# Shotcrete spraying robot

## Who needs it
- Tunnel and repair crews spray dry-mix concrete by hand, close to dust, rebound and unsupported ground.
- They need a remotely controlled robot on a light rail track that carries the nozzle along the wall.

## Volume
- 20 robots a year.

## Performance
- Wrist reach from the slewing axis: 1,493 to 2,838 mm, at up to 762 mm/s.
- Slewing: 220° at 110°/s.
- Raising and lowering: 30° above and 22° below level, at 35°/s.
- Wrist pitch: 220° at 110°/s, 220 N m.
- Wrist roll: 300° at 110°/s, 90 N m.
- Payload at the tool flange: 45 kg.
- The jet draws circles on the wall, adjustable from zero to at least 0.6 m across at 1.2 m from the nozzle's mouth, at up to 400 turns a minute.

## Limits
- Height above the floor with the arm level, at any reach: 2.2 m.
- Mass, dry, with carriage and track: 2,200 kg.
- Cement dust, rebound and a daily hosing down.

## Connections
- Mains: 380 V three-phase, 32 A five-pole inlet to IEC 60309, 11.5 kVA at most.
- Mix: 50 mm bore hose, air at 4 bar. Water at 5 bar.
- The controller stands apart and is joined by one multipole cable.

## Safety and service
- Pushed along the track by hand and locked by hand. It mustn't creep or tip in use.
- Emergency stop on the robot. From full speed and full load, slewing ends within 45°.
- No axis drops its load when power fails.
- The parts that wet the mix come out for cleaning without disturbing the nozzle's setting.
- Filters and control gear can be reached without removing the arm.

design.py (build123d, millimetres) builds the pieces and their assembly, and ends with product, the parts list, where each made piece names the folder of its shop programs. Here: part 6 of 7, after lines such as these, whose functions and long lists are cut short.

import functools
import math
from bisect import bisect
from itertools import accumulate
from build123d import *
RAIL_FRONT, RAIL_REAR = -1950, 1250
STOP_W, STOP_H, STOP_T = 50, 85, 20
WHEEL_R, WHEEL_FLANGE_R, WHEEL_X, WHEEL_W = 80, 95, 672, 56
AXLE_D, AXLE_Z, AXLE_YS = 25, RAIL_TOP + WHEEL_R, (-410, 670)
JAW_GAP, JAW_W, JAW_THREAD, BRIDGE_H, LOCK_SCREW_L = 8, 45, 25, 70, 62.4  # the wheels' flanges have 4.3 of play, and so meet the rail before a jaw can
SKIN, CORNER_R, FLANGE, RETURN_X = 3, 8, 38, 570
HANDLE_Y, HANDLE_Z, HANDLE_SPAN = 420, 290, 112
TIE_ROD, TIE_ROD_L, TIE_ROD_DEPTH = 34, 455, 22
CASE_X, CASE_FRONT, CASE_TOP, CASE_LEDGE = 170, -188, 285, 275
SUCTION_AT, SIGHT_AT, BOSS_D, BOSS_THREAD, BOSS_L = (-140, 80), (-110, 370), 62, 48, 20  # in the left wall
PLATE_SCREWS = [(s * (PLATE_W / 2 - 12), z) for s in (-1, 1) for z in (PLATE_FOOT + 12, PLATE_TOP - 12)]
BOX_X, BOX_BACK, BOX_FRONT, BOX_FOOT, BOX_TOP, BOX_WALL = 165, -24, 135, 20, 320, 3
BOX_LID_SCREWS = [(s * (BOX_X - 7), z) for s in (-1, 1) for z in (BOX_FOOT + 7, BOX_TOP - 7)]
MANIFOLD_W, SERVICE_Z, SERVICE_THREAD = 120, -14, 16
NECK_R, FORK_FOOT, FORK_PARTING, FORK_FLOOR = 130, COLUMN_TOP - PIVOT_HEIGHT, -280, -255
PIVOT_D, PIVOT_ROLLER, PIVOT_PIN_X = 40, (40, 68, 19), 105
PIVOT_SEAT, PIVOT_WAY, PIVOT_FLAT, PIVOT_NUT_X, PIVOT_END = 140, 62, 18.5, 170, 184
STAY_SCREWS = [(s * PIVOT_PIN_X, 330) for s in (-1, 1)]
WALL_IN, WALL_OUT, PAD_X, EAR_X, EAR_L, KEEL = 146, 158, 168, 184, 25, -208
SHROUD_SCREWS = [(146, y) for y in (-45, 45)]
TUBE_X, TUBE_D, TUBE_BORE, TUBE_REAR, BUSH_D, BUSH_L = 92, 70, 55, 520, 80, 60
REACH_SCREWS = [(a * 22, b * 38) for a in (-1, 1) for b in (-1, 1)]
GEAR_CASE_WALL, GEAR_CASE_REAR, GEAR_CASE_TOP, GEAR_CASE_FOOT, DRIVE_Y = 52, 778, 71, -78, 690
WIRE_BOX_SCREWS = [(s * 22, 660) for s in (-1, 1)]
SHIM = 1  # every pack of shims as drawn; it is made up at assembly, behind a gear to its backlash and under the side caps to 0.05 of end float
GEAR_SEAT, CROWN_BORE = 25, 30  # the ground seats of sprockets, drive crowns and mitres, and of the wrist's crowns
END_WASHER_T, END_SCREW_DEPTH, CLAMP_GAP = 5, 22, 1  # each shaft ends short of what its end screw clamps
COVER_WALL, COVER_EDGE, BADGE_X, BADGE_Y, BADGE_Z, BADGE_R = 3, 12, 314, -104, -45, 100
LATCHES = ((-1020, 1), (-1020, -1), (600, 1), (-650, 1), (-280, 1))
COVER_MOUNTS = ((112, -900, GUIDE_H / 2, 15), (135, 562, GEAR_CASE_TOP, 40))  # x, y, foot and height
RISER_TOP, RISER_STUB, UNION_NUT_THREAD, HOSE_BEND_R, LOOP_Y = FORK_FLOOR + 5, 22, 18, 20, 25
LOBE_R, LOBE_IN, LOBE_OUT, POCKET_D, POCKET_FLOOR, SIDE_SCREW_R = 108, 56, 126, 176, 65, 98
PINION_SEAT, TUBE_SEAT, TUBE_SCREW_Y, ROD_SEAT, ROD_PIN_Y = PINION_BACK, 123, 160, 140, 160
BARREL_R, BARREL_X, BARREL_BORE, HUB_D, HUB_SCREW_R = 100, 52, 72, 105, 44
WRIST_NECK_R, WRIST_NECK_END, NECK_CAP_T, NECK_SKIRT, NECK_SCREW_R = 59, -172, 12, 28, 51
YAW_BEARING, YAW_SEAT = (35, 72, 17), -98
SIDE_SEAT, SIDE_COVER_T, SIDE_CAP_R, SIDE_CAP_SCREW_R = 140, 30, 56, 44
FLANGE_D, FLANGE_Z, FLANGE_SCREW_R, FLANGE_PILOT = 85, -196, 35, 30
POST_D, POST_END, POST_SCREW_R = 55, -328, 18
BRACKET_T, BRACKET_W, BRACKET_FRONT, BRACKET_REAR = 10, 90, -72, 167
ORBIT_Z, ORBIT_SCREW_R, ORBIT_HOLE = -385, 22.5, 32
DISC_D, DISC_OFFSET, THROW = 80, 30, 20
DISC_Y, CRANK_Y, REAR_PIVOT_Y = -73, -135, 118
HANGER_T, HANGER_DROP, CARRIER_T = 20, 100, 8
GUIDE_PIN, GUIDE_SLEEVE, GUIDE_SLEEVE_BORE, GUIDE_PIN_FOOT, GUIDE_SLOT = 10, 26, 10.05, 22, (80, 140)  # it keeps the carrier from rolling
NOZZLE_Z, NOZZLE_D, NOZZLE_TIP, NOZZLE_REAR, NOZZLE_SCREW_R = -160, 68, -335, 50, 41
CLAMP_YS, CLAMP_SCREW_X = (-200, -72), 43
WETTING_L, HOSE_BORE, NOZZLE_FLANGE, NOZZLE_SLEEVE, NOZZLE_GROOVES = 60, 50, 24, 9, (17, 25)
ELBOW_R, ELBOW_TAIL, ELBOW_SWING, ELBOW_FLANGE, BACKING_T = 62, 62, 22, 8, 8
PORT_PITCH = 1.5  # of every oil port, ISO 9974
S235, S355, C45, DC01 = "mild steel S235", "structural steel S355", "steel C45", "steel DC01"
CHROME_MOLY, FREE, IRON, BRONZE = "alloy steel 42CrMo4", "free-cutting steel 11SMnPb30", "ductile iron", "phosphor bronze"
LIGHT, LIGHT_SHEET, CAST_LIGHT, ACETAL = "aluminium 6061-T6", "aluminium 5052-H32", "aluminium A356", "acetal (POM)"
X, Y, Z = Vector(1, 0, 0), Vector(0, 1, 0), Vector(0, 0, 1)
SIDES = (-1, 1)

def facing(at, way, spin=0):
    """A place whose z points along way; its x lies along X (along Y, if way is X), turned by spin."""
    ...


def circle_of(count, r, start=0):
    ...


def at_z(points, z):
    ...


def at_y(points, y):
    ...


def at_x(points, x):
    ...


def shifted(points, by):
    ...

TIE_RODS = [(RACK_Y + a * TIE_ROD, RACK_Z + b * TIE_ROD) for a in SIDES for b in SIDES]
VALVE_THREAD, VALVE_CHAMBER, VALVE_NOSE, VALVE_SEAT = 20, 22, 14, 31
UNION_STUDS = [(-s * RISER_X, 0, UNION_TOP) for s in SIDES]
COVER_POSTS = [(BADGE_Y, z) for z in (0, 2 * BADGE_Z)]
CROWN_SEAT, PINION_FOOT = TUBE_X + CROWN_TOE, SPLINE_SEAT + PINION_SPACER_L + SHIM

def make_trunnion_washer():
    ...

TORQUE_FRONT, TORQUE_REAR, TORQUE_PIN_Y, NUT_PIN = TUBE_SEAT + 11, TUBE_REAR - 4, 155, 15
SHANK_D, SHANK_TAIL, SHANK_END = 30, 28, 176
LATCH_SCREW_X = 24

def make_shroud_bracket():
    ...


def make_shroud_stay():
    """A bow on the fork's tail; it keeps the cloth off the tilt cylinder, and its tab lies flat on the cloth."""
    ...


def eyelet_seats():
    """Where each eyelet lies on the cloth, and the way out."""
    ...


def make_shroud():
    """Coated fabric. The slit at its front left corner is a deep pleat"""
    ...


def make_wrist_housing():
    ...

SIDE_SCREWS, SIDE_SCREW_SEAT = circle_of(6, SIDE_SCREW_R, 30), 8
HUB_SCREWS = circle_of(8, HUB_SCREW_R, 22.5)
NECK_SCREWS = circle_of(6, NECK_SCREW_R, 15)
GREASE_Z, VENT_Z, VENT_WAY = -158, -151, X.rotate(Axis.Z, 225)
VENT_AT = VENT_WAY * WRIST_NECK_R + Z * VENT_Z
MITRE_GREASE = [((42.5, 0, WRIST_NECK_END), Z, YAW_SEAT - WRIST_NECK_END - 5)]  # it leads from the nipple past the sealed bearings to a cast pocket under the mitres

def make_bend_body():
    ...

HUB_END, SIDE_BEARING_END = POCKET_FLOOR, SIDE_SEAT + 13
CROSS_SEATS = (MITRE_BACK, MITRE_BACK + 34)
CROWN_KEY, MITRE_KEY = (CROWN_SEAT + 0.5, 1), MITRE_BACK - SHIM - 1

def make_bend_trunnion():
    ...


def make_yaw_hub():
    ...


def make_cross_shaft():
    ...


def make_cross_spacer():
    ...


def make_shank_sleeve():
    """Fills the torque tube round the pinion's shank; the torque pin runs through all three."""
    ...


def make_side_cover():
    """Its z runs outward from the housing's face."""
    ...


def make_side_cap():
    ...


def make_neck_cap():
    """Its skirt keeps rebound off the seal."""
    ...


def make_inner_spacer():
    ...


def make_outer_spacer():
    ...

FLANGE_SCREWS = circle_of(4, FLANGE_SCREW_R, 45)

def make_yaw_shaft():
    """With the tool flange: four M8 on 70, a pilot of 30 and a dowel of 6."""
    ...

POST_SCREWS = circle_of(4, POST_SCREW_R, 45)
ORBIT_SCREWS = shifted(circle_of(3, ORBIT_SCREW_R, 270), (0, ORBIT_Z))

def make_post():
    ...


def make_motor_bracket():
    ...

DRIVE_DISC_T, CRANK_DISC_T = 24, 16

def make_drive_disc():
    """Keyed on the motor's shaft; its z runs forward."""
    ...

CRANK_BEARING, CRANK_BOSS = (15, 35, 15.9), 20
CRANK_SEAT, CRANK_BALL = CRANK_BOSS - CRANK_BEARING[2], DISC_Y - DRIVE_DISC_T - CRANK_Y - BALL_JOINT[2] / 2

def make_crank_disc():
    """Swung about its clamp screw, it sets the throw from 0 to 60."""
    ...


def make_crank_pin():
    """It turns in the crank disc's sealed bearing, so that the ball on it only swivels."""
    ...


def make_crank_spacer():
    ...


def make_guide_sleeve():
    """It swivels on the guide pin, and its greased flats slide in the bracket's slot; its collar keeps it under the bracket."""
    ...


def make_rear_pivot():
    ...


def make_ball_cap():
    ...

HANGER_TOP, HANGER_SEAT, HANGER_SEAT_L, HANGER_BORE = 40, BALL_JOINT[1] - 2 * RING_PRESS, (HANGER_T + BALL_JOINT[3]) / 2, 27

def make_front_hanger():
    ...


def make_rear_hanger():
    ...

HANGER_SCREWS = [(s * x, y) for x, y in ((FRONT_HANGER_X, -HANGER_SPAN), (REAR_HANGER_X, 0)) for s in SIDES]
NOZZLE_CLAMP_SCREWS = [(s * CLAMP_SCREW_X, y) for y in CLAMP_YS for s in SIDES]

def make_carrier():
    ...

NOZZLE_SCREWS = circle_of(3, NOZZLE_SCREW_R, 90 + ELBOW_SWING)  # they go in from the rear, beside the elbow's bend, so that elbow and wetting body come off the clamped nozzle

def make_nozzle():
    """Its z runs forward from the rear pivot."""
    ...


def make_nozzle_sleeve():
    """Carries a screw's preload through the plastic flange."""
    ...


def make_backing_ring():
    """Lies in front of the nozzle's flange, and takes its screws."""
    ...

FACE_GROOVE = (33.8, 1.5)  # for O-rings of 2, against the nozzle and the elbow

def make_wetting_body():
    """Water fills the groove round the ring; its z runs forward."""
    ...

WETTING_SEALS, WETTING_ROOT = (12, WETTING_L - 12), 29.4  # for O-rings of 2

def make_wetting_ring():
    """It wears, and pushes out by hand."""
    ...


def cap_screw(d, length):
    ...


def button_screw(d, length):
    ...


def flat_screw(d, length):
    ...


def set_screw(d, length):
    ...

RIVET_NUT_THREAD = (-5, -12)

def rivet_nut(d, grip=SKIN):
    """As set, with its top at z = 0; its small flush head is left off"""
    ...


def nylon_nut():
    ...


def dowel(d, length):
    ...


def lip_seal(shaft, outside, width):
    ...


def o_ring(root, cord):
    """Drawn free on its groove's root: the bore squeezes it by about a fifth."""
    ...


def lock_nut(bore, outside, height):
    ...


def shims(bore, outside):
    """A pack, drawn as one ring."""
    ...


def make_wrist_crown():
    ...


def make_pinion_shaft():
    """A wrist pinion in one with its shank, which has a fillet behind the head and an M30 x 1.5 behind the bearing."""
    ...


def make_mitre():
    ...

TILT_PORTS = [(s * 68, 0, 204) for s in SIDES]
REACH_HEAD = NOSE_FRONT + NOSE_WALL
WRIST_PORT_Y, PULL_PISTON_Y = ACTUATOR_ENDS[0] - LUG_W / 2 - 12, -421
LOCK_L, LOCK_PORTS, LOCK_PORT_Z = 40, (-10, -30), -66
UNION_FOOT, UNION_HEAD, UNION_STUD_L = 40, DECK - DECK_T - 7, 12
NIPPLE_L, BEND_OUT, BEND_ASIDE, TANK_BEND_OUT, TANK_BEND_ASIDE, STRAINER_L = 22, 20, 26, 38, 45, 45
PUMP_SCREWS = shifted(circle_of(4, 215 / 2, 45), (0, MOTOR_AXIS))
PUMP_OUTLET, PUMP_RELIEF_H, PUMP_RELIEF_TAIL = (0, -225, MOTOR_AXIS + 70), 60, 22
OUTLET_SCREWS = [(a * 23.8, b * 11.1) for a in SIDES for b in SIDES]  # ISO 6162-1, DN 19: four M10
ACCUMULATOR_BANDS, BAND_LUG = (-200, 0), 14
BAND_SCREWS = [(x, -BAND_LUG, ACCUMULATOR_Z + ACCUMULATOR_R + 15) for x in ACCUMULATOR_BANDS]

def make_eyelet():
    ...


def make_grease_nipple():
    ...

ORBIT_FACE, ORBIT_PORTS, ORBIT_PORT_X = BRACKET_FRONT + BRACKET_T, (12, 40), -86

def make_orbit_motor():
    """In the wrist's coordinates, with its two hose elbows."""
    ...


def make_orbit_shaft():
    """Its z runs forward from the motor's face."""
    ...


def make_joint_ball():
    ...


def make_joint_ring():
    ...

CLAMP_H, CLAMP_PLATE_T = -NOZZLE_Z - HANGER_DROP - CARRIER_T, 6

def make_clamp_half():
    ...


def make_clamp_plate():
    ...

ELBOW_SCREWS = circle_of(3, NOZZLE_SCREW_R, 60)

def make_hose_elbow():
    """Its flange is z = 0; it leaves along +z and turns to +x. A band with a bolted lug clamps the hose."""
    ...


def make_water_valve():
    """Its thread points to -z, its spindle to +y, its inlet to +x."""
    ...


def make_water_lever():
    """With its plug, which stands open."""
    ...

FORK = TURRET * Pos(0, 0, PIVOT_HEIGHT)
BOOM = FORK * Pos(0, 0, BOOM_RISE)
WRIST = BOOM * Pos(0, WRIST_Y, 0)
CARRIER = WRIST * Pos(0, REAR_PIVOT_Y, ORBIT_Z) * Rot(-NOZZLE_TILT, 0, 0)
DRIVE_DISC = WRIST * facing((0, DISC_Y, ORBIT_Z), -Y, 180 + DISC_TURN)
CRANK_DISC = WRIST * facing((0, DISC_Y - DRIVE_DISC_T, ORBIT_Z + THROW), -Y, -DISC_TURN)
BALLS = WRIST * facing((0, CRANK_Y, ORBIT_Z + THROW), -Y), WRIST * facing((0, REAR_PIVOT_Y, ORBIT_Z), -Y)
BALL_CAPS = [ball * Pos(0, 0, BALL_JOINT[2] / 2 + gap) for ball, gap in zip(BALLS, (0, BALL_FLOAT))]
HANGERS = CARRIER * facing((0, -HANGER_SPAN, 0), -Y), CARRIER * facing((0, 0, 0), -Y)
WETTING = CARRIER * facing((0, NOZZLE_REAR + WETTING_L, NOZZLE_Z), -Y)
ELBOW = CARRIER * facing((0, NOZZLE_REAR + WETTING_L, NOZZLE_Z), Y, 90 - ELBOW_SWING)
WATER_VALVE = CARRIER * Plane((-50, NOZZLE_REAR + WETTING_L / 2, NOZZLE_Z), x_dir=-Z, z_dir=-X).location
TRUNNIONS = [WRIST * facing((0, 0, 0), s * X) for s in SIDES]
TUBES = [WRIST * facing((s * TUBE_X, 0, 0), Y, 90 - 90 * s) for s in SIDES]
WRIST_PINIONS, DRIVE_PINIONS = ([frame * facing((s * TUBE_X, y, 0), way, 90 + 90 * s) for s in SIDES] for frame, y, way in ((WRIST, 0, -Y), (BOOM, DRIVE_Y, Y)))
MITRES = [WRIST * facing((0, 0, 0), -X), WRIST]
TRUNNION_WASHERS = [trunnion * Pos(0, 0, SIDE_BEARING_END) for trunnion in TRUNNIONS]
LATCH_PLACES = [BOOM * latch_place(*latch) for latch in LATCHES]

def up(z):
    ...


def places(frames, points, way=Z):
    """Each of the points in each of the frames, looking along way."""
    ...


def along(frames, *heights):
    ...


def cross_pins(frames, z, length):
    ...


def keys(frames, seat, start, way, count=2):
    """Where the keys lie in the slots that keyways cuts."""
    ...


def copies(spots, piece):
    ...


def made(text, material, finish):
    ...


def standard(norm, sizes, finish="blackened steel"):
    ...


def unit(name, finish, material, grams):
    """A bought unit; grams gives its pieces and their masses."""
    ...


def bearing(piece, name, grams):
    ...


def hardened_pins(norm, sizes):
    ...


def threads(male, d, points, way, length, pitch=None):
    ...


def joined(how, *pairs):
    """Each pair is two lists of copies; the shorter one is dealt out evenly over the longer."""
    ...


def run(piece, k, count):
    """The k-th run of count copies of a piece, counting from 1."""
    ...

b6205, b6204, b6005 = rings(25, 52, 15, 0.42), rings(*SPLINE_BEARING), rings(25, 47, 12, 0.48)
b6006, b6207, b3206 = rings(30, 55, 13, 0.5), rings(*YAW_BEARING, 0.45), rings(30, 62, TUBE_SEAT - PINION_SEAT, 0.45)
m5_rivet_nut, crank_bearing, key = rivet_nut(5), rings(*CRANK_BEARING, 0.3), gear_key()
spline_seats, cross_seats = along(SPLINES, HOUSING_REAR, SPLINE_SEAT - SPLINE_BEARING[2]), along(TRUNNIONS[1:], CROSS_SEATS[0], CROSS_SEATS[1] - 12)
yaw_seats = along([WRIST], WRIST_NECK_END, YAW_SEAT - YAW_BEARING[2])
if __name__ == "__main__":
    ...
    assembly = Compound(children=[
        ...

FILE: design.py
        *copies(places(LATCH_PLACES, [(s * LATCH_SCREW_X, 0, 0) for s in SIDES]), rivet_nut(4, COVER_WALL + 1)),  # Latch nut
        *copies([BOOM * up(KEEL) * Rot(0, 0, 90 - 90 * s) for s in SIDES], make_shroud_bracket()),  # Shroud bracket
        *copies(places(BOOM, [(s * x, y, KEEL - SKIN) for s in SIDES for x, y in SHROUD_SCREWS], -Z), cap_screw(8, 16)),  # Shroud screw
        FORK * up(FORK_PARTING - SKIN) * make_shroud_stay(),  # Shroud stay-1
        *copies(places(FORK, at_z(STAY_SCREWS, FORK_PARTING - SKIN), -Z), cap_screw(8, 16)),  # Stay screw
        BOOM * up(KEEL) * make_shroud(),  # Shroud-1
        *copies([BOOM * up(KEEL) * facing(*seat) for seat in eyelet_seats()], make_eyelet()),  # Eyelet
        WRIST * make_wrist_housing(),  # Wrist housing-1
        *copies(WRIST_PINIONS, make_pinion_shaft()),  # Pinion shaft
        *copies(along(TUBES, PINION_SEAT - SHIM) + along(TRUNNIONS, CROWN_SEAT - SHIM, SIDE_SEAT - SHIM), shims(CROWN_BORE, 42)),  # Wrist shim
        *copies(along(TUBES, TUBE_SEAT), lock_nut(SHANK_D, 45, 9)),  # Pinion nut
        *copies(along(TUBES, TORQUE_FRONT), make_shank_sleeve()),  # Shank sleeve
        *copies(along(TUBES, PINION_SEAT), b3206[0]),  # Pinion bearing inner
        *copies(along(TUBES, PINION_SEAT), b3206[1]),  # Pinion bearing outer
        *copies(cross_pins(TUBES, TORQUE_PIN_Y, 45), dowel(8, 45)),  # Torque pin

        WRIST * make_bend_body(),  # Bend body-1
        TRUNNIONS[0] * make_bend_trunnion(),  # Bend trunnion-1
        TRUNNIONS[1] * make_yaw_hub(),  # Yaw hub-1
        *copies(places(TRUNNIONS, at_z(HUB_SCREWS, HUB_END - 6.5)), cap_screw(6, 16)),  # Hub screw
        *copies(along(TRUNNIONS, HUB_END - 7.5), lip_seal(HUB_D, 120, 7)),  # Hub seal
        TRUNNIONS[1] * make_cross_shaft(),  # Cross shaft-1
        *copies(cross_seats, b6005[0]),  # Cross bearing inner
        *copies(cross_seats, b6005[1]),  # Cross bearing outer
        TRUNNIONS[1] * up(CROSS_SEATS[0] + 12) * make_cross_spacer(),  # Cross spacer-1
        *copies(MITRES, make_mitre()),  # Mitre
        *copies(keys(TRUNNIONS, CROWN_BORE, *CROWN_KEY) + keys(MITRES, GEAR_SEAT, -MITRE_KEY, 1, 1), key),  # Wrist key
        *copies([WRIST * facing((s * TUBE_X, 0, 0), -s * X) for s in SIDES], make_wrist_crown()),  # Wrist crown
        *copies(along(TRUNNIONS, SIDE_SEAT), b6006[0]),  # Side bearing inner
        *copies(along(TRUNNIONS, SIDE_SEAT), b6006[1]),  # Side bearing outer
        *copies(TRUNNION_WASHERS, make_trunnion_washer()),  # Trunnion washer
        *copies(TRUNNION_WASHERS, shims(45, 55)),  # Cap shim
        *copies(along(TRUNNIONS, LOBE_OUT), make_side_cover()),  # Side cover
        *copies(places(TRUNNIONS, at_z(SIDE_SCREWS, LOBE_OUT + SIDE_SCREW_SEAT)), cap_screw(6, 20)),  # Side screw
        *copies(along(TRUNNIONS, LOBE_OUT + SIDE_COVER_T), make_side_cap()),  # Side cap
        *copies(places(TRUNNIONS, at_z(circle_of(4, SIDE_CAP_SCREW_R, 45), LOBE_OUT + SIDE_COVER_T + 6)), flat_screw(5, 16)),  # Side cap screw
        WRIST * make_yaw_shaft(),  # Yaw shaft-1
        *copies(yaw_seats, b6207[0]),  # Yaw bearing inner
        *copies(yaw_seats, b6207[1]),  # Yaw bearing outer
        WRIST * up(WRIST_NECK_END + YAW_BEARING[2]) * make_inner_spacer(),  # Inner spacer-1
        WRIST * up(WRIST_NECK_END + YAW_BEARING[2]) * make_outer_spacer(),  # Outer spacer-1
        WRIST * up(YAW_SEAT) * lock_nut(35, 52, 9),  # Yaw nut-1
        WRIST * up(WRIST_NECK_END) * make_neck_cap(),  # Neck cap-1
        WRIST * up(WRIST_NECK_END - NECK_CAP_T + 1) * lip_seal(45, 62, 8),  # Yaw seal-1
        *copies(places(WRIST, at_z(NECK_SCREWS, WRIST_NECK_END - NECK_CAP_T + 6.5), -Z), cap_screw(6, 16)),  # Neck screw
        WRIST * facing((WRIST_NECK_R, 0, GREASE_Z), X) * make_grease_nipple(),  # Grease nipple-1
        WRIST * facing(MITRE_GREASE[0][0], -Z) * set_screw(6, 6),  # Grease plug-1
        WRIST * facing(VENT_AT, VENT_WAY) * button_screw(8, 12),  # Vent screw-1
        WRIST * make_post(),  # Post-1
        *copies(places(WRIST, at_z(FLANGE_SCREWS, FLANGE_Z - 8), -Z), cap_screw(8, 16)),  # Flange screw
        WRIST * Pos(FLANGE_SCREW_R, 0, FLANGE_Z - 7) * dowel(6, 16),  # Flange dowel-1
        WRIST * make_motor_bracket(),  # Motor bracket-1
        *copies(places(WRIST, at_z(POST_SCREWS, POST_END - BRACKET_T), -Z), cap_screw(8, 20)),  # Post screw
        WRIST * make_orbit_motor(),  # Orbit motor-1
        DRIVE_DISC * up(DISC_Y - ORBIT_FACE) * make_orbit_shaft(),  # Orbit shaft-1
        *copies(places(WRIST, at_y(ORBIT_SCREWS, BRACKET_FRONT), -Y), flat_screw(5, 20)),  # Orbit screw
        DRIVE_DISC * make_drive_disc(),  # Drive disc-1
        DRIVE_DISC * facing((0, 28, DRIVE_DISC_T / 2), Y) * set_screw(6, 20),  # Disc set screw-1
        CRANK_DISC * make_crank_disc(),  # Crank disc-1
        CRANK_DISC * make_crank_pin(),  # Crank pin-1
        CRANK_DISC * up(CRANK_SEAT) * crank_bearing[0],  # Crank bearing inner-1
        CRANK_DISC * up(CRANK_SEAT) * crank_bearing[1],  # Crank bearing outer-1
        CRANK_DISC * up(CRANK_BOSS) * make_crank_spacer(),  # Crank spacer-1
        CRANK_DISC * Pos(DISC_OFFSET, 0, CRANK_DISC_T - 10.5) * cap_screw(10, 25),  # Throw screw-1
        WRIST * facing((0, BRACKET_REAR - BRACKET_T, ORBIT_Z), -Y) * make_rear_pivot(),  # Rear pivot-1
        WRIST * facing((0, BRACKET_REAR, ORBIT_Z), Y) * nylon_nut(),  # Pivot nut-1
        *copies(BALLS, make_joint_ball()),  # Joint ball
        *copies(HANGERS, make_joint_ring()),  # Joint ring
        *copies(BALL_CAPS, make_ball_cap()),  # Ball cap
        *copies(along(BALL_CAPS, 18), button_screw(8, 30)),  # Ball screw
        HANGERS[0] * make_front_hanger(),  # Front hanger-1
        HANGERS[1] * make_rear_hanger(),  # Rear hanger-1
        CARRIER * up(GUIDE_PIN_FOOT) * dowel(GUIDE_PIN, 36),  # Guide pin-1
        CARRIER * up(HANGER_TOP) * make_guide_sleeve(),  # Guide sleeve-1
        CARRIER * up(-HANGER_DROP - CARRIER_T) * make_carrier(),  # Carrier-1
        *copies(places(CARRIER, at_z(HANGER_SCREWS, -HANGER_DROP - CARRIER_T), -Z), flat_screw(8, 20)),  # Hanger screw
        *copies([CARRIER * facing((0, y, NOZZLE_Z), way) for way in (Z, -Z) for y in CLAMP_YS], make_clamp_half()),  # Clamp half
        *copies(places(CARRIER, [(0, y, NOZZLE_Z - CLAMP_H) for y in CLAMP_YS], -Z), make_clamp_plate()),  # Clamp plate
        *copies(places(CARRIER, at_z(NOZZLE_CLAMP_SCREWS, NOZZLE_Z - CLAMP_H - CLAMP_PLATE_T), -Z), cap_screw(8, 120)),  # Clamp screw
        CARRIER * facing((0, 0, NOZZLE_Z), -Y) * make_nozzle(),  # Nozzle-1
        WETTING * make_wetting_body(),  # Wetting body-1
        WETTING * make_wetting_ring(),  # Wetting ring-1
        *copies(along([WETTING], *WETTING_SEALS), o_ring(WETTING_ROOT, 2)),  # Wetting seal
        *copies(along([WETTING], FACE_GROOVE[1] / 2, WETTING_L - FACE_GROOVE[1] / 2), o_ring(31.3, 2)),  # Face seal
        *copies(places(WETTING, at_z(NOZZLE_SCREWS, WETTING_L)), make_nozzle_sleeve()),  # Nozzle sleeve
        ELBOW * make_hose_elbow(),  # Hose elbow-1
        WETTING * up(WETTING_L + NOZZLE_REAR + NOZZLE_FLANGE) * make_backing_ring(),  # Backing ring-1
        *copies(places(ELBOW, at_z(ELBOW_SCREWS, ELBOW_FLANGE)), cap_screw(6, 150)),  # Nozzle screw
        WATER_VALVE * make_water_valve(),  # Water valve-1
        WATER_VALVE * make_water_lever(),  # Water lever-1
    ])


    BEIGE, BLACK, YELLOW, GREY, ZINC, STAINLESS = "#d8c9ad paint", "#16191c paint", "#e0a020 paint", "#7c8488 paint", "zinc steel", "stainless steel"
    RIVET_NUTS = "Top nut", "Door nut", "Hatch nut", "Front panel nut", "Socket nut", "Filter nut", "Collar nut", "Contactor nut"
    pieces = {
        **made("Tie", S235, "#e08a28 paint"),
        **made("Rail, Rail stop", S235, "#47705c paint"),
        **made("Cross beam, Side beam, Axle beam, Front leg, Rear leg, Knee strip, Inner strip, Rear strip, Axle hub, Front pad, Rear pad, Tow lug, Clamp arm", S235, BEIGE),
        **made("Wheel", C45, "blackened steel"),
        **made("End channel, Side channel, Bearer, Rib, Foot, Outrigger, Foot spacer, Crush sleeve, Deck, Rail clamp", S235, BLACK),
        **made("Left panel, Right panel, Front panel, Rear panel, Front top, Rear top, Door, Hatch, Panel strip, Cooler hood, Filter hood", DC01, BEIGE),
        **made("Label", LIGHT_SHEET, "white paint"),
        **made("Rating plate, Badge", LIGHT_SHEET, "aluminium"),
        **made("Collar", "aluminium 3003-H14", "#c4c4be paint"),
        **made("Slew case, Pedestal, Fork", IRON, GREY),
        **made("Column, Slew gear, Rack, Pivot pin, Trunnion pin, Clevis pin, Sprocket shaft, Bend trunnion, Cross shaft, Crank pin", CHROME_MOLY, "steel"),
        **made("Yaw shaft, Crank disc", CHROME_MOLY, "blackened steel"),
        **made("Axle, Rear pivot", C45, ZINC),
        **made("Ram barrel, Riser pipe, Torque tube, Tail sleeve, Shank sleeve", S355, "steel"),
        **made("Sliding tube", C45, "chrome"),
        **made("Ram piston, Rack pad, Guide bush, Torque bush, Guide sleeve", BRONZE, "bronze"),
        **made("Ram cap, Yaw hub, Count pinion, Scissor half, Pivot collar, End washer, Trunnion washer", C45, "steel"),
        **made("Scissor spring", "spring steel", "steel"),
        **made("Axle spacer, Wheel cap, Slew encoder post, Tilt encoder post, Wrist encoder post, Cover post", FREE, ZINC),
        **made("Spline spacer, Bearing spacer, Pinion spacer, Inner spacer, Outer spacer, Drive spacer, Cross spacer", FREE, "steel"),
        **made("Crank spacer", "stainless steel 303", STAINLESS),
        **made("Nozzle sleeve", "stainless steel 304", STAINLESS),
        **made("Tank floor, Tank wall, Tank port wall, Tank baffle, Tank rim, Tank lid", S235, GREY),
        **made("Tank gasket", "rubber NBR", "black rubber"),
        **made("Switch plate, Gear lid, Shroud bracket, Shroud stay, Yoke, Cylinder seat, Bearing keeper, Backing ring", S235, ZINC),
        **made("Junction board", "FR4", "green plastic"),
        **made("Base manifold, Manifold, Guide block, Cartridge, Side cap, Hose saddle, Saddle cap", LIGHT, "aluminium"),
        **made("Boom housing, Gear case", CAST_LIGHT, "aluminium"),
        **made("Nose, Wrist housing, Bend body", CAST_LIGHT, BLACK),
        **made("Side cover, Neck cap", LIGHT, BLACK),
        **made("Left cover, Right cover", "ABS", "#eeeae0 plastic"),
        **made("Shroud", "fabric", "#f0b414 fabric"),
        **made("Post, Front hanger, Rear hanger", S235, YELLOW),
        **made("Motor bracket", S355, YELLOW),
        **made("Drive disc", C45, YELLOW),
        **made("Ball cap", C45, "blackened steel"),
        **made("Carrier", S235, "#343a40 paint"),
        **made("Nozzle", ACETAL, "#ece8dc plastic"),
        **made("Wetting body", LIGHT, "aluminium"),
        **made("Wetting ring", "brass C360", "brass"),
        # The screws of the boom, the wrist and the nozzle drive go in with thread-locking compound.
        **standard("ISO4762", {
            "M3x16": "Board screw", "M4x25": "Box lid screw", "M5x20": "Socket screw, Filter screw, Contactor screw", "M5x90": "Dump screw", "M6x12": "Earth stud, Plate screw, Lead clip screw",
            "M6x16": "Panel screw, Hub screw, Neck screw, Bearing keeper screw, Slew encoder screw", "M6x20": "Side screw", "M6x30": "Tilt encoder screw", "M6x40": "Setting screw", "M6x60": "Unloader screw",
            "M6x120": "Wrist encoder screw", "M6x130": "Saddle screw", "M8x12": "Rail screw", "M8x16": "Shroud screw, Stay screw, Flange screw", "M8x20": "Pad screw, Post screw",
            "M8x25": "Cartridge screw, Tank screw, Box screw", "M8x30": "Band screw", "M8x35": "Union screw",
            "M8x55": "Valve screw", "M8x65": "Manifold screw", "M8x100": "Base manifold screw", "M8x140": "Slew valve screw",
            "M10x25": "Throw screw, Unit screw", "M10x45": "Gear case screw", "M10x55": "Motor screw", "M10x80": "Reach screw, Pump relief screw", "M10x120": "Nose screw, Barrel screw",
            "M12x30": "Pump screw", "M12x40": "Pedestal screw", "M12x45": "Piston screw", "M12x80": "Fork screw", "M16x50": "Case screw"}),
        **standard("ISO7380", {"M4x16": "Latch screw", "M5x10": "Handle screw, Wire encoder screw", "M5x16": "Top screw, Door screw, Hatch screw, Collar screw", "M6x10": "Mount screw", "M6x12": "Lid screw", "M6x16": "Cover screw",
                               "M8x12": "Vent screw"}, ZINC),
        **standard("ISO7380", {"M5x20": "Front panel screw"}, BEIGE),
        **standard("ISO4762", {"M6x150": "Nozzle screw", "M8x120": "Clamp screw"}, STAINLESS),
        **standard("ISO7380", {"M8x30": "Ball screw"}, STAINLESS),
        **standard("ISO10642", {"M5x16": "Side cap screw", "M5x20": "Orbit screw", "M8x20": "Hanger screw", "M8x25": "End screw"}, ZINC),
        **standard("ISO4017", {"M10x25": "Tube bolt", "M20x60": "Front bolt", "M20x180": "Rear bolt"}, ZINC),
        **standard("ISO4026", {"M4x8": "Pinion set screw", "M4x12": "Shaft set screw", "M4x20": "Pivot set screw", "M6x6": "Grease plug", "M6x20": "Disc set screw", "M8x12": "Union set screw",
                               "M10x25": "Yoke screw", "M10x30": "Keeper screw"}),
        **standard("ISO4032", {"M6": "Earth nut", "M10": "Motor nut", "M12": "Tie rod nut", "M20": "Base nut"}, ZINC),
        **standard("ISO7040", {"M12": "Pivot nut"}, ZINC),
        **standard("ISO2338", {"6x16": "Flange dowel", "8x60": "Axle pin", "10x24": "Fork dowel", "10x36": "Pedestal dowel, Gear case dowel", "10x100": "Nose dowel", "12x36": "Case dowel"}, "steel"),
        **hardened_pins("ISO 8734", {(5, 8): "Nut pin", (8, 45): "Torque pin", (10, 36): "Guide pin"}),
        **hardened_pins("ISO 8735", {(8, 60): "Keeper pin", (10, 60): "Rod pin"}),  # the thread by which they are pulled is left off
        **standard("BEARING", {"6204": "Spline bearing inner, Spline bearing outer"}, "steel"),
        **standard("ROD", {"M12x455": "Tie rod"}, ZINC),
        **bearing("Lower roller", "taper roller bearing 32022", 3050),
        **bearing("Upper roller", "taper roller bearing 32024", 3250),
        **bearing("Pivot roller", "taper roller bearing 32008", 270),
        **bearing("Wheel bearing", "ball bearing 6205-2RS, sealed and greased for life", 130),
        **bearing("Drive bearing", "cylindrical roller bearing NUP 205", 140),
        **bearing("Cross bearing", "cylindrical roller bearing NJ 1005", 85),
        **bearing("Pinion bearing", "double-row angular ball bearing 3206-2RS", 290),
        **bearing("Side bearing", "ball bearing 6006-2RS", 120),
        **bearing("Yaw bearing", "ball bearing 6207-2RS", 290),
        **bearing("Crank bearing", "double-row angular ball bearing 3202-2RS", 66),
        **unit("stainless spherical plain bearing GE 15 FW-2RS, sealed, PTFE-lined", STAINLESS, "stainless steel 420", {"Joint ball": 30, "Joint ring": 20}),
        **unit("wrapped plain bush 20 x 23 x 12, PTFE on bronze", "bronze", BRONZE, {"Spline bush": 9}),
        **unit("wrapped plain bush 30 x 34 x 40, PTFE on bronze", "bronze", BRONZE, {"Lever bush": 60}),
        **unit("wrapped plain bush 30 x 34 x 30, PTFE on bronze", "bronze", BRONZE, {"Trunnion bush": 45}),
        **unit("shaft seal 40 x 62 x 7 NBR", "black rubber", "rubber NBR", {"Inner pivot seal": 18}),
        **unit("shaft seal 50 x 68 x 8 NBR", "black rubber", "rubber NBR", {"Outer pivot seal": 20}),
        **unit("shaft seal 160 x 180 x 10 NBR", "black rubber", "rubber NBR", {"Column seal": 70}),
        **unit("shaft seal 105 x 120 x 7 NBR", "black rubber", "rubber NBR", {"Hub seal": 28}),
        **unit("shaft seal 45 x 62 x 8 NBR", "black rubber", "rubber NBR", {"Yaw seal": 16}),
        **unit("rod scraper 70 x 80 x 7 NBR", "black rubber", "rubber NBR", {"Scraper": 12}),
        **unit("O-ring piston seal 57 x 3.5 NBR", "black rubber", "rubber NBR", {"Ram ring": 2}),
        **unit("back-up ring 57.2 x 63 x 1.4, NBR 90 Shore", "black rubber", "rubber NBR", {"Back-up ring": 1}),
        **unit("O-ring 58 x 2 NBR", "black rubber", "rubber NBR", {"Wetting seal": 0.7}),
        **unit("O-ring 63 x 2 NBR", "black rubber", "rubber NBR", {"Face seal": 0.8}),
        **unit("bonded seal 12.7 x 18 x 1.5", ZINC, DC01, {"Piston seal": 1.3}),
        **unit("parallel key DIN 6885 A 28 x 16 x 80", "steel", C45, {"Slew key": 260}),
        **unit("parallel key DIN 6885 AB 8 x 7 x 28", "steel", C45, {"Drive key": 12, "Wrist key": 12}),
        **unit("supporting ring DIN 988 S 15 x 22 x 1.5", "steel", "spring steel", {"Toe ring": 2.4}),
        **unit("shim rings DIN 988 20 x 28, a pack of about 1", "steel", DC01, {"Pinion shim": 2.4}),
        **unit("shim rings DIN 988 25 x 35, a pack of about 1", "steel", DC01, {"Gear shim": 3.7}),
        **unit("shim rings DIN 988 30 x 42, a pack of about 1", "steel", DC01, {"Wrist shim": 5.3}),
        **unit("shim rings DIN 988 45 x 55, a pack of about 1", "steel", DC01, {"Cap shim": 6.2}),
        **unit("retaining clip DIN 471 30 x 1.5", "blackened steel", "spring steel", {"Clevis clip": 3, "Scissor clip": 3}),
        **unit("self-locking shaft nut KMK 18, M90 x 2", "steel", C45, {"Column nut": 560}),
        **unit("self-locking shaft nut KMK 8, M40 x 1.5", "steel", C45, {"Tilt nut": 85}),
        **unit("self-locking shaft nut KMK 7, M35 x 1.5", "steel", C45, {"Yaw nut": 65}),
        **unit("self-locking shaft nut KMK 6, M30 x 1.5", "steel", C45, {"Pinion nut": 50}),
        **unit("thin nut M22 x 1.5", ZINC, FREE, {"Panel nut": 12}),
        **unit("rivet nut M5, small head", ZINC, "cold-heading steel C10C", dict.fromkeys(RIVET_NUTS, 1.8)),
        **unit("rivet nut M4, small head", "aluminium", LIGHT_SHEET, {"Latch nut": 0.5}),
        **unit("spacer 6 x 3.2 x 8", "white plastic", "PA6", {"Board spacer": 0.2}),
        **unit("serrated lock washer DIN 6798 A 6.4", ZINC, "spring steel", {"Earth lock washer": 0.4}),
        **unit("heavy washer DIN 7349 M10, 10.5 x 25 x 4", ZINC, S235, {"Tube washer": 13}),
        **unit("heavy washer DIN 7349 M6, 6.4 x 17 x 3", ZINC, S235, {"Setting washer": 4.6}),
        **unit("ring terminal M6 for 6 mm2, 50 A", "copper", "copper", {"Earth lug": 3}),
        **unit("cable grommet 16 x 8", "black rubber", "rubber EPDM", {"Grommet": 2}),
        **unit("hose grommet 80 x 25", "black rubber", "rubber NBR", {"Deck grommet": 38}),
        **unit("hexagon screw ISO 4017 M12 x 65, 8.8, turned to a cone point of 90 degrees", ZINC, C45, {"Locking screw": 71}),
        **unit("D shackle 16", "blackened steel", C45, {"Shackle": 560}),
        **unit("shackle pin M16", "blackened steel", C45, {"Shackle pin": 170}),
        **unit("bow handle 112 with threaded inserts", "black plastic", "PA6-GF30", {"Handle": 20}),
        **unit("toggle latch 66", STAINLESS, "stainless steel 304", {"Latch": 45}),
        **unit("sheet eyelet 8 with washer", "brass", "brass C260", {"Eyelet": 1.5}),
        **unit("blanking plug 22", "black rubber", "rubber EPDM", {"Blanking plug": 22}),
        **unit("bulkhead air coupling M22 x 1.5", "brass", "brass CW617N", {"Purge fitting": 380}),
        **unit("grease nipple M8 with cap", "blackened steel", FREE, {"Grease nipple": 28}),
        **unit("grease nipple DIN 71412 A M6", ZINC, FREE, {"Cone nipple": 3}),
        **unit("grease nipple DIN 71412 A M8", ZINC, FREE, {"Nose nipple": 5}),
        **unit("rubber and steel buffer 20 x 15, M6 stud and M6 thread", "black rubber", "rubber NR", {"Front mount": 16}),
        **unit("rubber and steel buffer 20 x 40, M6 stud and M6 thread", "black rubber", "rubber NR", {"Rear mount": 26}),
        **unit("self-adhesive strip 24 x 2", "black rubber", "rubber EPDM", {"Seam strip": 100}),
        **unit("self-adhesive sponge strip 20 x 10", "black rubber", "foam", {"Cooler seal": 30}),
        **unit("blanking grommet 100", "black rubber", "rubber EPDM", {"Filler cap": 35}),
        **unit("louvred intake filter 324 x 324, IP54, with mat", "grey plastic", "ABS", {"Air filter": 650}),
        **unit("enclosure 330 x 300 x 175, IP66, with lid and feet", "grey plastic", "PC V0", {"Switch box": 1900, "Box lid": 650}),
        **unit("cable entry plate 276 x 80, IP66", "black rubber", "rubber EPDM", {"Entry plate": 260}),
        **unit("bevel gear m3, 15 teeth, splined bore DIN 5480 N 20 x 1", "steel", "case-hardening steel 16MnCr5", {"Pinion": 160}),
        **unit("bevel pinion shaft m3, 15 teeth, shank 30, its end machined to order", "steel", "case-hardening steel 16MnCr5", {"Pinion shaft": 820}),
        **unit("bevel gear m3, 45 teeth, bore 25 H7 with two keyways", "steel", "case-hardening steel 16MnCr5", {"Drive crown": 1550}),
        **unit("bevel gear m3, 45 teeth, bore 30 H7 with two keyways", "steel", "case-hardening steel 16MnCr5", {"Wrist crown": 1500}),
        **unit("mitre bevel gear m3, 20 teeth, bore 25 H7 with keyway", "steel", "case-hardening steel 16MnCr5", {"Mitre": 330}),
        **unit("sprocket 10B-2, 15 teeth, bore 25 H7 with two keyways", "steel", C45, {"Sprocket": 820}),
        **unit("ball spline 25 x 1688 with its nut, ends machined to order", "steel", "bearing steel 100Cr6", {"Spline shaft": 5450, "Spline nut": 380}),
        **unit("hydraulic cylinder 90/40 x 151 with adjustable end cushions of 15 for 250 J, trunnions, clevis and load-holding valve", GREY, C45, {"Tilt barrel": 7400, "Tilt rod": 6100}),
        **unit("hydraulic cylinder 40/25 x 1345 with adjustable end cushions of 25 for 60 J, front flange and double load-holding valve", "chrome", C45, {"Reach barrel": 11300, "Reach rod": 6200}),
        **unit("hydraulic pull cylinder 40/18 x 252 with stop tube, adjustable end cushion of 10 for 100 J, side lugs and chain anchor", GREY, C45, {"Wrist barrel": 4300, "Wrist rod": 1100}),
        **unit("hydraulic pull cylinder 32/20 x 350 with side lugs and chain anchor", GREY, C45, {"Yaw barrel": 3900, "Yaw rod": 1250}),
        **unit("double load-holding valve 90 bar for banjo bolts", ZINC, FREE, {"Lock valve": 900}),
        **unit("banjo bolt M12 x 1.5 x 50 with seal rings", ZINC, FREE, {"Banjo bolt": 45}),
        **unit("rotary union, two passages of 12 and a through bore of 20, studs M16 x 1.5 with seal rings, 200 bar", GREY, C45, {"Union body": 3400, "Union stem": 2900}),
        **unit("orbital hydraulic motor 20 cm3, 25 N m, shaft 16", "#23282c paint", "cast iron", {"Orbit motor": 2300, "Orbit shaft": 120}),
        **unit("absolute optical encoder 58, 15 V 0.15 A, multi-turn, serial", "black paint", LIGHT, {"Encoder": 380, "Encoder shaft": 30}),
        **unit("absolute optical encoder 58 with stator coupling, 15 V 0.15 A, multi-turn, serial", "black paint", LIGHT, {"Axis encoder": 350, "Axis encoder shaft": 30}),
        **unit("draw-wire absolute encoder 1500, 15 V 0.15 A, serial", "black paint", LIGHT, {"Wire encoder": 750}),
        **unit("servo valve ISO 10372-04-04, 57 l/min, coil 15 V 40 mA", "#30507a paint", LIGHT, {"Servo valve": 1000}),
        **unit("servo valve ISO 10372-04-04, 10 l/min, coil 15 V 40 mA", "#30507a paint", LIGHT, {"Wrist servo valve": 1000}),
        **unit("blocking valve sandwich ISO 10372-04-04, 60 l/min, A and B shut without current, coil 24 V 0.8 A", GREY, LIGHT, {"Blocking valve": 1100}),
        **unit("cross-port relief sandwich ISO 10372-04-04, 90 bar", GREY, LIGHT, {"Cross relief": 800}),
        **unit("relief cartridge M20 x 1.5 with seals, vented spring and reverse check valve, 40 l/min, 210 bar", ZINC, FREE, {"Cushion valve": 190}),
        **unit("relief valve sandwich ISO 4401-03, P to T, 80 bar", GREY, "cast iron", {"Relief valve": 1100}),
        **unit("relief valve for a pump flange ISO 6162-1 DN 19, 90 l/min, 85 bar", GREY, "cast iron", {"Pump relief": 1500}),
        **unit("dump valve ISO 4401-03, P to T open without current, coil 24 V 1.2 A", GREY, "cast iron", {"Dump valve": 1500}),
        **unit("accumulator charging valve ISO 4401-05 with check valve from P to B, 65 to 70 bar", GREY, "cast iron", {"Unloading valve": 2700}),
        **unit("pressure gauge 63, 160 bar, with rear bulkhead connection M22 x 1.5", STAINLESS, "stainless steel 304", {"Gauge": 210}),
        **unit("hose nipple M16 x 1.5 with seal ring, bore 10", ZINC, FREE, {"Hose nipple": 42}),
        **unit("swivel hose elbow M16 x 1.5 with seal ring, bore 10", ZINC, FREE, {"Bent nipple": 70}),
        **unit("adjustable elbow M16 x 1.5 with seal ring, stub M18 x 1.5, bore 10", ZINC, FREE, {"Riser elbow": 85}),
        **unit("bent hose end with union nut M18 x 1.5, bore 10", ZINC, FREE, {"Hose bend": 45}),
        **unit("rubber-lined P-clip DIN 3016 12 x 15", ZINC, DC01, {"Lead clip": 9}),
        **unit("swivel hose elbow M16 x 1.5 with seal ring, bore 5", ZINC, FREE, {"Gauge nipple": 80}),
        **unit("hose nipple M18 x 1.5 with seal ring, bore 12", ZINC, FREE, {"Gallery nipple": 50}),
        **unit("hose nipple M22 x 1.5 with seal ring, bore 16", ZINC, FREE, {"Main nipple": 62}),
        **unit("screw plug M16 x 1.5 with seal", ZINC, FREE, {"Port plug": 25}),
        **unit("taper screw plug DIN 906 M10 x 1", ZINC, FREE, {"Link plug": 4}),
        **unit("screw plug M18 x 1.5 with seal", ZINC, FREE, {"Gallery plug": 30}),
        **unit("screw plug M22 x 1.5 with seal", ZINC, FREE, {"Main plug": 45, "Drain plug": 45}),
        **unit("return pipe M33 x 2 with swivel elbow", ZINC, S235, {"Tank pipe": 1000}),
        **unit("weld boss M48 x 2", GREY, S235, {"Tank boss": 170}),
        **unit("screw-in suction strainer M48 x 2 with hose tail, bore 38", ZINC, S235, {"Strainer": 600}),
        **unit("oil sight glass M48 x 2", "aluminium", LIGHT, {"Sight glass": 110}),
        **unit("oil level and temperature switch M33 x 2, opens when low or over 65 C, 24 V 1 A", "brass", "brass CW617N", {"Level switch": 350}),
        **unit("filler and breather M33 x 2", "black plastic", "PA6-GF30", {"Breather": 190}),
        **unit("three-phase motor IEC 132M B34, 380 V 7.5 kW 15 A, with thermistor", "#30507a paint", "cast iron", {"Pump motor": 72000}),
        **unit("vane pump 40 cm3 with bell housing and coupling", GREY, "cast iron", {"Pump": 24000}),
        **unit("bladder accumulator 10 l, 229 x 568", "#8a2a22 paint", CHROME_MOLY, {"Accumulator": 33000}),
        **unit("accumulator console with two band clamps 229", ZINC, S235, {"Accumulator stand": 7500}),
        **unit("pressure filter 10 um with stand, clogging indicator at 5 bar and an element that bears 210 bar", GREY, "cast iron", {"Filter": 11000}),
        **unit("oil cooler with guarded fan 380 V 120 W with thermal cut-out", BLACK, LIGHT, {"Cooler": 14000}),
        **unit("contactor 380 V 25 A with overload relay and fuses, coil 24 V 0.3 A", "grey plastic", "PA6-GF30 V0", {"Contactor": 900}),
        **unit("mains inlet IEC 60309, 380 V 32 A, five poles", "#c0281e plastic", "PA6 V0", {"Mains inlet": 300}),
        **unit("keyed multipole socket, 50 poles, 5 A", "grey plastic", "PA6-GF30 V0", {"Control socket": 220}),
        **unit("emergency stop button 22, two breaking contacts, 24 V 3 A", "#c0281e plastic", "PA6 V0", {"Stop button": 70}),
        **unit("half of a block pipe clamp 68 with steel inserts", "#2a3036 plastic", "PP", {"Clamp half": 150}),
        **unit("cover plate of a block pipe clamp 68", ZINC, S235, {"Clamp plate": 220}),
        **unit("flanged elbow DN 50 with hose coupling", "#8a8c88 paint", "cast steel", {"Hose elbow": 2300}),
        **unit("water plug valve M12 with lever", "#5a7488 paint", "brass CW617N", {"Water valve": 230, "Water lever": 160}),
    }
    pieces["Clevis clip"]["flexible"] = pieces["Scissor clip"]["flexible"] = True
    origin = [(0, 0, 0)]

    for name, listed in {
        "Column nut": threads(False, 90, origin, Z, 16, 2), "Yaw nut": threads(False, 35, origin, Z, 9, 1.5), "Panel nut": threads(False, 22, origin, Z, 6, 1.5),
        **dict.fromkeys(("Purge fitting", "Stop button", "Gauge"), threads(True, 22, origin, -Z, 16, 1.5)), "Grease nipple": threads(True, 8, origin, -Z, 9),
        **{name: threads(True, d, origin, -Z, 10, PORT_PITCH) for d, text in ((16, "Hose nipple, Bent nipple, Port plug, Gauge nipple"), (18, "Gallery nipple, Gallery plug"), (VALVE_THREAD, "Cushion valve"), (22, "Main nipple, Main plug, Drain plug"))
           for name in text.split(", ")},
        **dict.fromkeys(("Wrist barrel", "Yaw barrel"), threads(False, 12, [(0, WRIST_PORT_Y, 0)], Y, 14, PORT_PITCH)), "Banjo bolt": threads(True, 12, [(0, 0, -LOCK_L - 10)], Z, 14, PORT_PITCH),
        "Water valve": threads(True, 12, origin, -Z, 12), "Cone nipple": threads(True, 6, origin, -Z, 5), "Nose nipple": threads(True, 8, origin, -Z, 5),
        "Tilt nut": threads(False, PIVOT_D, origin, Z, 11, 1.5), "Link plug": threads(True, 10, origin, -Z, 8, 1),
        "Locking screw": threads(True, 12, origin, -Z, LOCK_SCREW_L - 1),
        "Pivot pin": threads(True, PIVOT_D, [(0, 0, -PIVOT_END)], Z, PIVOT_END - PIVOT_NUT_X + 3, 1.5),
        **{name: threads(True, 6, origin, -Z, 12) + threads(False, 6, [(0, 0, height)], -Z, 9) for name, (*_, height) in zip(("Front mount", "Rear mount"), COVER_MOUNTS)},
        "Switch box": threads(False, 6, at_y(PLATE_SCREWS, -SKIN), -Y, 14) + threads(False, 4, at_y(BOX_LID_SCREWS, BOX_FRONT), -Y, 16),
        "Tank boss": threads(False, BOSS_THREAD, origin, -Z, BOSS_L, 2), "Strainer": threads(True, BOSS_THREAD, origin, -Z, 16, 2), "Sight glass": threads(True, BOSS_THREAD, origin, -Z, 14, 2),
        **dict.fromkeys(("Tank pipe", "Breather", "Level switch"), threads(True, 33, origin, -Z, 10, 2)),
        "Handle": threads(False, 5, [(0, s * HANDLE_SPAN / 2, 0) for s in SIDES], Z, 9),
        "Pump motor": threads(False, 12, at_y(PUMP_SCREWS, 0), Y, 18),
        "Pump": threads(False, 10, at_z(shifted(OUTLET_SCREWS, PUMP_OUTLET), PUMP_OUTLET[2]), -Z, 23),
        "Riser elbow": threads(True, SERVICE_THREAD, origin, -Z, 10, PORT_PITCH) + threads(True, UNION_NUT_THREAD, [(RISER_STUB, 0, BEND_OUT)], -X, 10, PORT_PITCH),
        "Hose bend": threads(False, UNION_NUT_THREAD, origin, -Z, 10, PORT_PITCH), "Tilt barrel": threads(False, SERVICE_THREAD, TILT_PORTS, -Z, 13, PORT_PITCH),
        "Union stem": threads(True, SERVICE_THREAD, UNION_STUDS, Z, UNION_STUD_L, PORT_PITCH),
        "Pinion shaft": threads(True, SHANK_D, [(0, 0, 1 - TORQUE_FRONT)], Z, TORQUE_FRONT - TUBE_SEAT, 1.5), "Pinion nut": threads(False, SHANK_D, origin, Z, 9, 1.5),
        "Spline shaft": threads(False, 8, [(0, 0, GEAR_CASE_REAR)], -Z, END_SCREW_DEPTH),
        "Accumulator stand": threads(False, 8, [(x, 2, z) for x, _, z in BAND_SCREWS], Y, BAND_LUG - 2),
        "Reach barrel": threads(False, 10, at_y(REACH_SCREWS, REACH_HEAD), Y, 26),
        **{name: threads(False, 4 if name == "Latch nut" else 5, at_z([(0, 0)], RIVET_NUT_THREAD[1]), Z, RIVET_NUT_THREAD[0] - RIVET_NUT_THREAD[1]) for name in (*RIVET_NUTS, "Latch nut")},
        "Wire encoder": threads(False, 5, at_z(WIRE_BOX_SCREWS, GEAR_CASE_TOP), -Z, 10),
        "Orbit motor": threads(False, 5, at_y(ORBIT_SCREWS, ORBIT_FACE), Y, 12),
        "Shackle": threads(False, 16, [(-42, 0, 0)], X, 20), "Shackle pin": threads(True, 16, [(0, 0, -42)], Z, 20),
        "Slew case": sum((threads(False, 12, at_x(TIE_RODS, s * CASE_X), -s * X, TIE_ROD_DEPTH + 2) for s in SIDES), []),
        "Cover post": threads(True, 10, [(0, 0, PAD_X - 3)], -Z, 11),
        "Boom housing": sum((threads(False, 10, at_x(COVER_POSTS, s * PAD_X), -s * X, 18) for s in SIDES), []),
    }.items():
        pieces[name]["threads"] = listed

    wheel_names = ["front left wheel", "front right wheel", "rear left wheel", "rear right wheel"]
    lock_names = ["left lock", "right lock", "left outer lock", "right outer lock"]
    drive_trains, levels, cylinders = [(1, -1, "bend"), (2, 1, "yaw")], [(-1, "lower"), (1, "upper")], {1: "Wrist", 2: "Yaw"}
    bodies = {
        "track": "Tie 1-4, Rail 1-2, Rail stop 1-4, Rail screw 1-16",
        "carriage": "Cross beam 1-2, Side beam 1-2, Axle beam, Front leg 1-4, Rear leg 1-4, Knee strip 1-2, Inner strip 1-2, Rear strip 1-2, Axle hub 1-4, Front pad 1-2, "
                    "Rear pad 1-2, Tow lug, Clamp arm 1-2, Rail clamp 1-2, Wheel bearing inner 1-8, Axle 1-4, Axle spacer 1-4, Wheel cap 1-4, Axle pin 1-4, End channel 1-2, Side channel 1-2, Bearer 1-3, "
                    "Rib 1-4, Foot 1-2, Outrigger 1-2, Foot spacer 1-2, Crush sleeve 1-2, Front bolt 1-2, Base nut 1-4, Rear bolt 1-2, Deck, Deck grommet, Left panel, Right panel, Front panel, Rear panel, "
                    "Front top, Rear top, Top nut 1-14, Door nut 1-4, Socket nut 1-8, Filter nut 1-8, Collar nut 1-6, Contactor nut 1-2, Air filter 1-2, Filter hood 1-2, Cooler hood, Filter screw 1-8, Filler cap, "
                    "Panel screw 1-10, Panel strip 1-2, Front panel nut 1-4, Front panel screw 1-4, Hatch, Hatch nut 1-4, Hatch screw 1-4, Top screw 1-14, Door, Door screw 1-4, Handle, Handle screw 1-2, Label, Rating plate, Blanking plug, Purge fitting, Stop button, "
                    "Panel nut 1-3, Mains inlet, Control socket, Socket screw 1-8, Collar, Collar screw 1-6, Slew case, Case screw 1-4, Pedestal, Pedestal screw 1-8, "
                    "Pedestal dowel 1-2, Lower roller outer, Upper roller outer, Column seal, Ram ring 3-4, Back-up ring 3-4, Ram barrel 1-2, Ram cap 1-2, Cushion valve 1-2, Link plug 1-2, Tie rod 1-8, Tie rod nut 1-8, Rack pad, "
                    "Pad screw 1-2, Case dowel 1-2, Cone nipple 1-5, Union body, Union screw, Encoder, Slew encoder post 1-2, Slew encoder screw 1-2, Setting washer 1-2, Setting screw 1-2, Tank floor, Tank wall, Tank port wall, "
                    "Tank baffle, Tank boss 1-2, Tank rim, Tank gasket, Tank lid, Tank screw 1-12, Strainer, Sight glass, Tank pipe 1-2, Breather, Level switch, Drain plug, Pump motor, Pump, "
                    "Pump screw 1-4, Pump relief, Pump relief screw 1-4, Accumulator stand, Accumulator, Band screw 1-2, Filter, Cooler, Cooler seal, Unit screw 1-16, Motor screw 1-4, Motor nut 1-4, Switch box, Box lid, Entry plate, "
                    "Box lid screw 1-4, Box screw 1-4, Switch plate, Plate screw 1-4, Contactor, Contactor screw 1-2, Earth lock washer 1-3, Earth lug 1-3, Earth stud 1-3, Earth nut 1-2, "
                    "Junction board, Board spacer 1-4, Board screw 1-4, Base manifold, Base manifold screw 1-4, Servo valve 1, Blocking valve, Cross relief, Relief valve, Dump valve, Unloading valve, Gauge, Gauge nipple, "
                    "Slew valve screw 1-4, Unloader screw 1-4, Dump screw 1-4, Hose nipple 9-10, Bent nipple 1-2, Port plug, Main nipple 1-5, Main plug 1-2",
        **{name: f"Wheel {k}, {run('Wheel bearing outer', k, 2)}" for k, name in enumerate(wheel_names, 1)},
        "slew": "Column, Slew gear, Slew key 1-2, Column nut, Union stem, Riser pipe 1-2, Riser elbow 1-2, Hose bend 1-2, Union set screw, Lower roller inner, Upper roller inner, Fork, Fork screw 1-8, Fork dowel, Pivot pin, Pivot collar, "
                "Tilt nut, Keeper screw 1-2, Pivot roller inner 1-2, Lead clip 1-2, Lead clip screw 1-2, "
                "Keeper pin 1-2, Trunnion pin 1-2, Axis encoder shaft 1, Pivot set screw, Shroud stay, Stay screw 1-2, Shroud",  # the shroud's band tilts with the boom
        "shackle": "Shackle, Shackle pin",
        **{name: f"Locking screw {k}" for k, name in enumerate(lock_names, 1)},
        "rack": "Rack, Ram piston 1-2, Piston seal 1-2, Piston screw 1-2, Ram ring 1-2, Back-up ring 1-2",
        "slew count": "Count pinion, Pinion set screw, Encoder shaft, Scissor half, Scissor spring 1-2, Scissor clip",
        "tilt barrel": "Tilt barrel, Trunnion bush 1-2, Bent nipple 3-4",
        "tilt rod": "Tilt rod, Clevis pin, Clevis clip",
        "tilt": "Boom housing, Pivot roller outer 1-2, Lever bush, Guide block, Nose, Nose screw 1-6, Guide bush 1-4, Scraper 1-2, Reach barrel, Reach screw 1-4, Gear case, "
                "Gear case screw 1-6, Gear lid, Grommet, Lid screw 1-4, Wire encoder, Wire encoder screw 1-2, Spline bearing outer 1-4, Spline spacer 1-2, Spline bush 1-2, Cartridge 1-2, "
                "Cartridge screw 1-8, Drive bearing outer 1-4, Cylinder seat 1-4, Wrist barrel 1-2, Yaw barrel 1-2, Barrel screw 1-16, Lock valve 1-2, Banjo bolt 1-4, "
                "Inner pivot seal 1-2, Outer pivot seal 1-2, Nose dowel 1-2, Gear case dowel 1-2, Bearing keeper 1-2, Bearing keeper screw 1-6, Cone nipple 6-9, Nose nipple 1-2, "
                "Seam strip, Front mount 1-2, Rear mount 1-2, Mount screw 1-4, Hose saddle 1-2, Saddle cap 1-2, Saddle screw 1-4, "
                "Axis encoder 1-3, Tilt encoder post 1-2, Tilt encoder screw 1-2, Wrist encoder post 1-4, Wrist encoder screw 1-4, Manifold, Manifold screw 1-4, Servo valve 2-3, Wrist servo valve 1-2, "
                "Valve screw 1-16, Hose nipple 1-8, Gallery nipple 1-2, Gallery plug 1-2, Left cover, Right cover, Cover post 1-4, Badge 1-2, Cover screw 1-4, Latch 1-5, "
                "Latch screw 1-10, Latch nut 1-10, Shroud bracket 1-2, Shroud screw 1-4, Eyelet 1-5",
        "reach": "Wrist housing, Reach rod, Rod pin, Sliding tube 1-2, Tube washer 1-2, Tube bolt 1-2, Yoke, Yoke screw 1-2, Torque bush 1-2, Pinion bearing outer 1-2, Hub seal 1-2, "
                 "Side bearing outer 1-2, Side cover 1-2, Side screw 1-12, Side cap 1-2, Cap shim 1-2, Side cap screw 1-8, Cone nipple 10-11",
        "bend": "Bend body, Bend trunnion, Yaw hub, Hub screw 1-16, Cross bearing outer 1-2, Wrist crown 1, Wrist key 1-2, Wrist shim 3-4, Side bearing inner 1, Trunnion washer 1, End screw 7, Yaw bearing outer 1-2, "
                "Outer spacer, Neck cap, Yaw seal, Neck screw 1-6, Grease nipple, Grease plug, Vent screw",
        "cross shaft": "Cross shaft, Cross bearing inner 1-2, Cross spacer, Gear shim 3, Mitre 1, End washer 5, End screw 5, Wrist crown 2, Wrist key 3-5, Wrist shim 5-6, Side bearing inner 2, "
                       "Trunnion washer 2, End screw 8",
        "yaw": "Yaw shaft, Yaw bearing inner 1-2, Inner spacer, Yaw nut, Gear shim 4, Wrist key 6, Mitre 2, End washer 6, End screw 6, Post, Flange screw 1-4, Flange dowel, Motor bracket, Post screw 1-4, Orbit motor, "
               "Orbit screw 1-3, Rear pivot, Pivot nut, Joint ball 2, Ball cap 2, Ball screw 2",
        "orbit": "Orbit shaft, Drive disc, Disc set screw, Crank disc, Throw screw, Crank bearing outer, Crank bearing inner, Crank pin, Crank spacer, Joint ball 1, Ball cap 1, Ball screw 1",
        "carrier": "Carrier, Joint ring 1-2, Front hanger, Rear hanger, Guide pin, Hanger screw 1-4, Clamp half 1-4, Clamp plate 1-2, Clamp screw 1-4, Nozzle, Wetting body, Wetting ring, Hose elbow, "
                   "Wetting seal 1-2, Face seal 1-2, Nozzle sleeve 1-3, Backing ring, Nozzle screw 1-3, Water valve",
        "guide": "Guide sleeve",
        "water": "Water lever",
    }
    for k, s, axis in drive_trains:
        bodies |= {
            f"{axis} tube": f"Torque tube {k}, Pinion shaft {k}, Wrist shim {k}, Pinion bearing inner {k}, Pinion nut {k}, Shank sleeve {k}, Torque pin {k}, Spline nut {k}, {run('Nut pin', k, 4)}",
            f"{axis} spline": f"Spline shaft {k}, {run('Spline bearing inner', k, 2)}, Bearing spacer {k}, Pinion spacer {k}, Pinion shim {k}, Pinion {k}, Toe ring {k}, Tail sleeve {k}, End washer {k + 2}, End screw {k + 2}",
            f"{axis} sprocket": f"Sprocket shaft {k}, Sprocket {k}, Drive crown {k}, {run('Drive key', k, 2)}, {run('Drive key', k + 2, 2)}, {run('Drive bearing inner', k, 2)}, Drive spacer {k}, "
                                f"Gear shim {k}, End washer {k}, End screw {k}, Axis encoder shaft {k + 1}, Shaft set screw {k}",
            f"{axis} lower rod": f"{cylinders[k]} rod 1",
            f"{axis} upper rod": f"{cylinders[k]} rod 2",
        }

    joins = joined(
        "weld", ("Rail stop 1-4", "Rail 1-2"), ("Side beam 1-2", "Cross beam 1"), ("Side beam 1-2", "Cross beam 2"), ("Front leg 1-4", "Cross beam 1"), ("Rear leg 1-4", "Cross beam 2"),
        ("Front leg 1-4", "Axle hub 1-2"), ("Rear leg 1-4", "Axle hub 3-4"), ("Front leg 1-4", "Knee strip 1-2"), ("Front leg 1-4", "Inner strip 1-2"), ("Rear leg 1-4", "Rear strip 1-2"),
        ("Rear leg 1-4", "Axle beam"), ("Front pad 1-2", "Cross beam 1"), ("Rear pad 1-2", "Cross beam 2"), ("Rear leg 1-4", "Rear pad 1-2"),
        ("Tow lug", "Cross beam 1"), ("Panel strip 1-2", "Left panel, Right panel"), ("Cooler hood", "Right panel"), ("Clamp arm 1-2", "Rear leg 2-3"), ("Rail clamp 1-2", "Clamp arm 1-2"),
        ("Side channel 1-2", "End channel 1"), ("Side channel 1-2", "End channel 2"), ("Bearer 1-3", "Side channel 1"), ("Bearer 1-3", "Side channel 2"), ("Rib 1-4", "End channel 1"),
        ("Foot 1-2", "End channel 1"), ("Outrigger 1-2", "Side channel 1-2"), ("Crush sleeve 1-2", "Outrigger 1-2"), ("End channel 1-2, Side channel 1-2, Bearer 1-3", "Deck"),
        ("Tank wall, Tank port wall, Tank baffle", "Tank floor"), ("Tank port wall, Tank baffle", "Tank wall"), ("Tank baffle, Tank boss 1-2", "Tank port wall"), ("Tank wall, Tank port wall", "Tank rim"),
    ) + joined(
        "press", ("Wheel bearing outer 1-8", "Wheel 1-4"), ("Wheel bearing inner 1-8", "Axle 1-4"), ("Axle pin 1-4", "Axle hub 1-4"), ("Pedestal dowel 1-2", "Slew case"),
        ("Case dowel 1-2", "Deck"), ("Lower roller outer, Upper roller outer, Column seal", "Pedestal"), ("Lower roller inner, Upper roller inner, Fork dowel", "Column"), ("Keeper pin 1-2", "Fork"),
        ("Pivot roller outer 1-2, Inner pivot seal 1-2, Outer pivot seal 1-2, Lever bush", "Boom housing"), ("Trunnion bush 1-2", "Tilt barrel"),
        ("Guide bush 1-2, Nose dowel 1-2", "Guide block"), ("Guide bush 3-4, Scraper 1-2", "Nose"),
        ("Rod pin, Pinion bearing outer 1-2, Hub seal 1-2", "Wrist housing"), ("Spline bearing outer 1-4, Spline bush 1-2, Gear case dowel 1-2", "Gear case"), ("Nut pin 1-8", "Torque tube 1-2"),
        ("Spline bearing inner 1-4", "Spline shaft 1-2"), ("Drive crown 1-2", "Sprocket shaft 1-2"), ("Sprocket 1-2", "Sprocket shaft 1-2"),
        ("Drive bearing outer 1-4", "Cartridge 1-2"), ("Drive bearing inner 1-4", "Sprocket shaft 1-2"),
        ("Pinion bearing inner 1-2", "Pinion shaft 1-2"), ("Torque pin 1-2", "Pinion shaft 1-2"),
        ("Cross bearing outer 1-2", "Yaw hub"), ("Cross bearing inner 1-2, Side bearing inner 2, Mitre 1, Wrist crown 2", "Cross shaft"), ("Side bearing inner 1, Wrist crown 1", "Bend trunnion"),
        ("Side bearing outer 1-2", "Side cover 1-2"), ("Yaw bearing inner 1-2, Flange dowel, Mitre 2", "Yaw shaft"), ("Yaw bearing outer 1-2", "Bend body"), ("Yaw seal", "Neck cap"),
        ("Crank bearing outer", "Crank disc"), ("Crank bearing inner", "Crank pin"),
        ("Joint ring 1", "Front hanger"), ("Joint ring 2, Guide pin", "Rear hanger"), ("Blanking plug", "Left panel"), ("Deck grommet", "Deck"), ("Filler cap", "Rear top"),
    ) + joined("glue", ("Label", "Front panel"), ("Rating plate", "Left panel"), ("Cooler seal", "Cooler"), ("Seam strip", "Right cover"))
    joins += joined("glue", ("Shroud bracket 1-2", "Shroud"), ("Shroud", "Shroud stay"))
    nuts_in = {
        "Left panel": "Top nut 1-3, Top nut 13, Door nut 1-4", "Right panel": "Top nut 4-6, Top nut 14, Hatch nut 1-4", "Front panel": "Top nut 7-9", "Panel strip 1-2": "Front panel nut 1-4",
        "Rear panel": "Top nut 10-12, Socket nut 1-8, Filter nut 1-8",
        "Rear top": "Collar nut 1-3", "Front top": "Collar nut 4-6", "Switch plate": "Contactor nut 1-2",
        **{cover: ", ".join(f"Latch nut {2 * j + k}" for j in range(len(LATCHES))) for k, cover in enumerate(("Left cover", "Right cover"), 1)},
    }
    joins += joined("crimp", ("Eyelet 1-5", "Shroud"), *((nuts, sheet) for sheet, nuts in nuts_in.items()))
    joins += joined("clamp", ("Clamp half 1-4", "Nozzle"), ("Clevis clip", "Clevis pin"), ("Scissor clip", "Count pinion"), ("Accumulator stand", "Accumulator"))

    travel = RAIL_FRONT + 15 + STOP_T + WHEEL_R - AXLE_YS[0], RAIL_REAR - 15 - STOP_T - WHEEL_R - AXLE_YS[1]
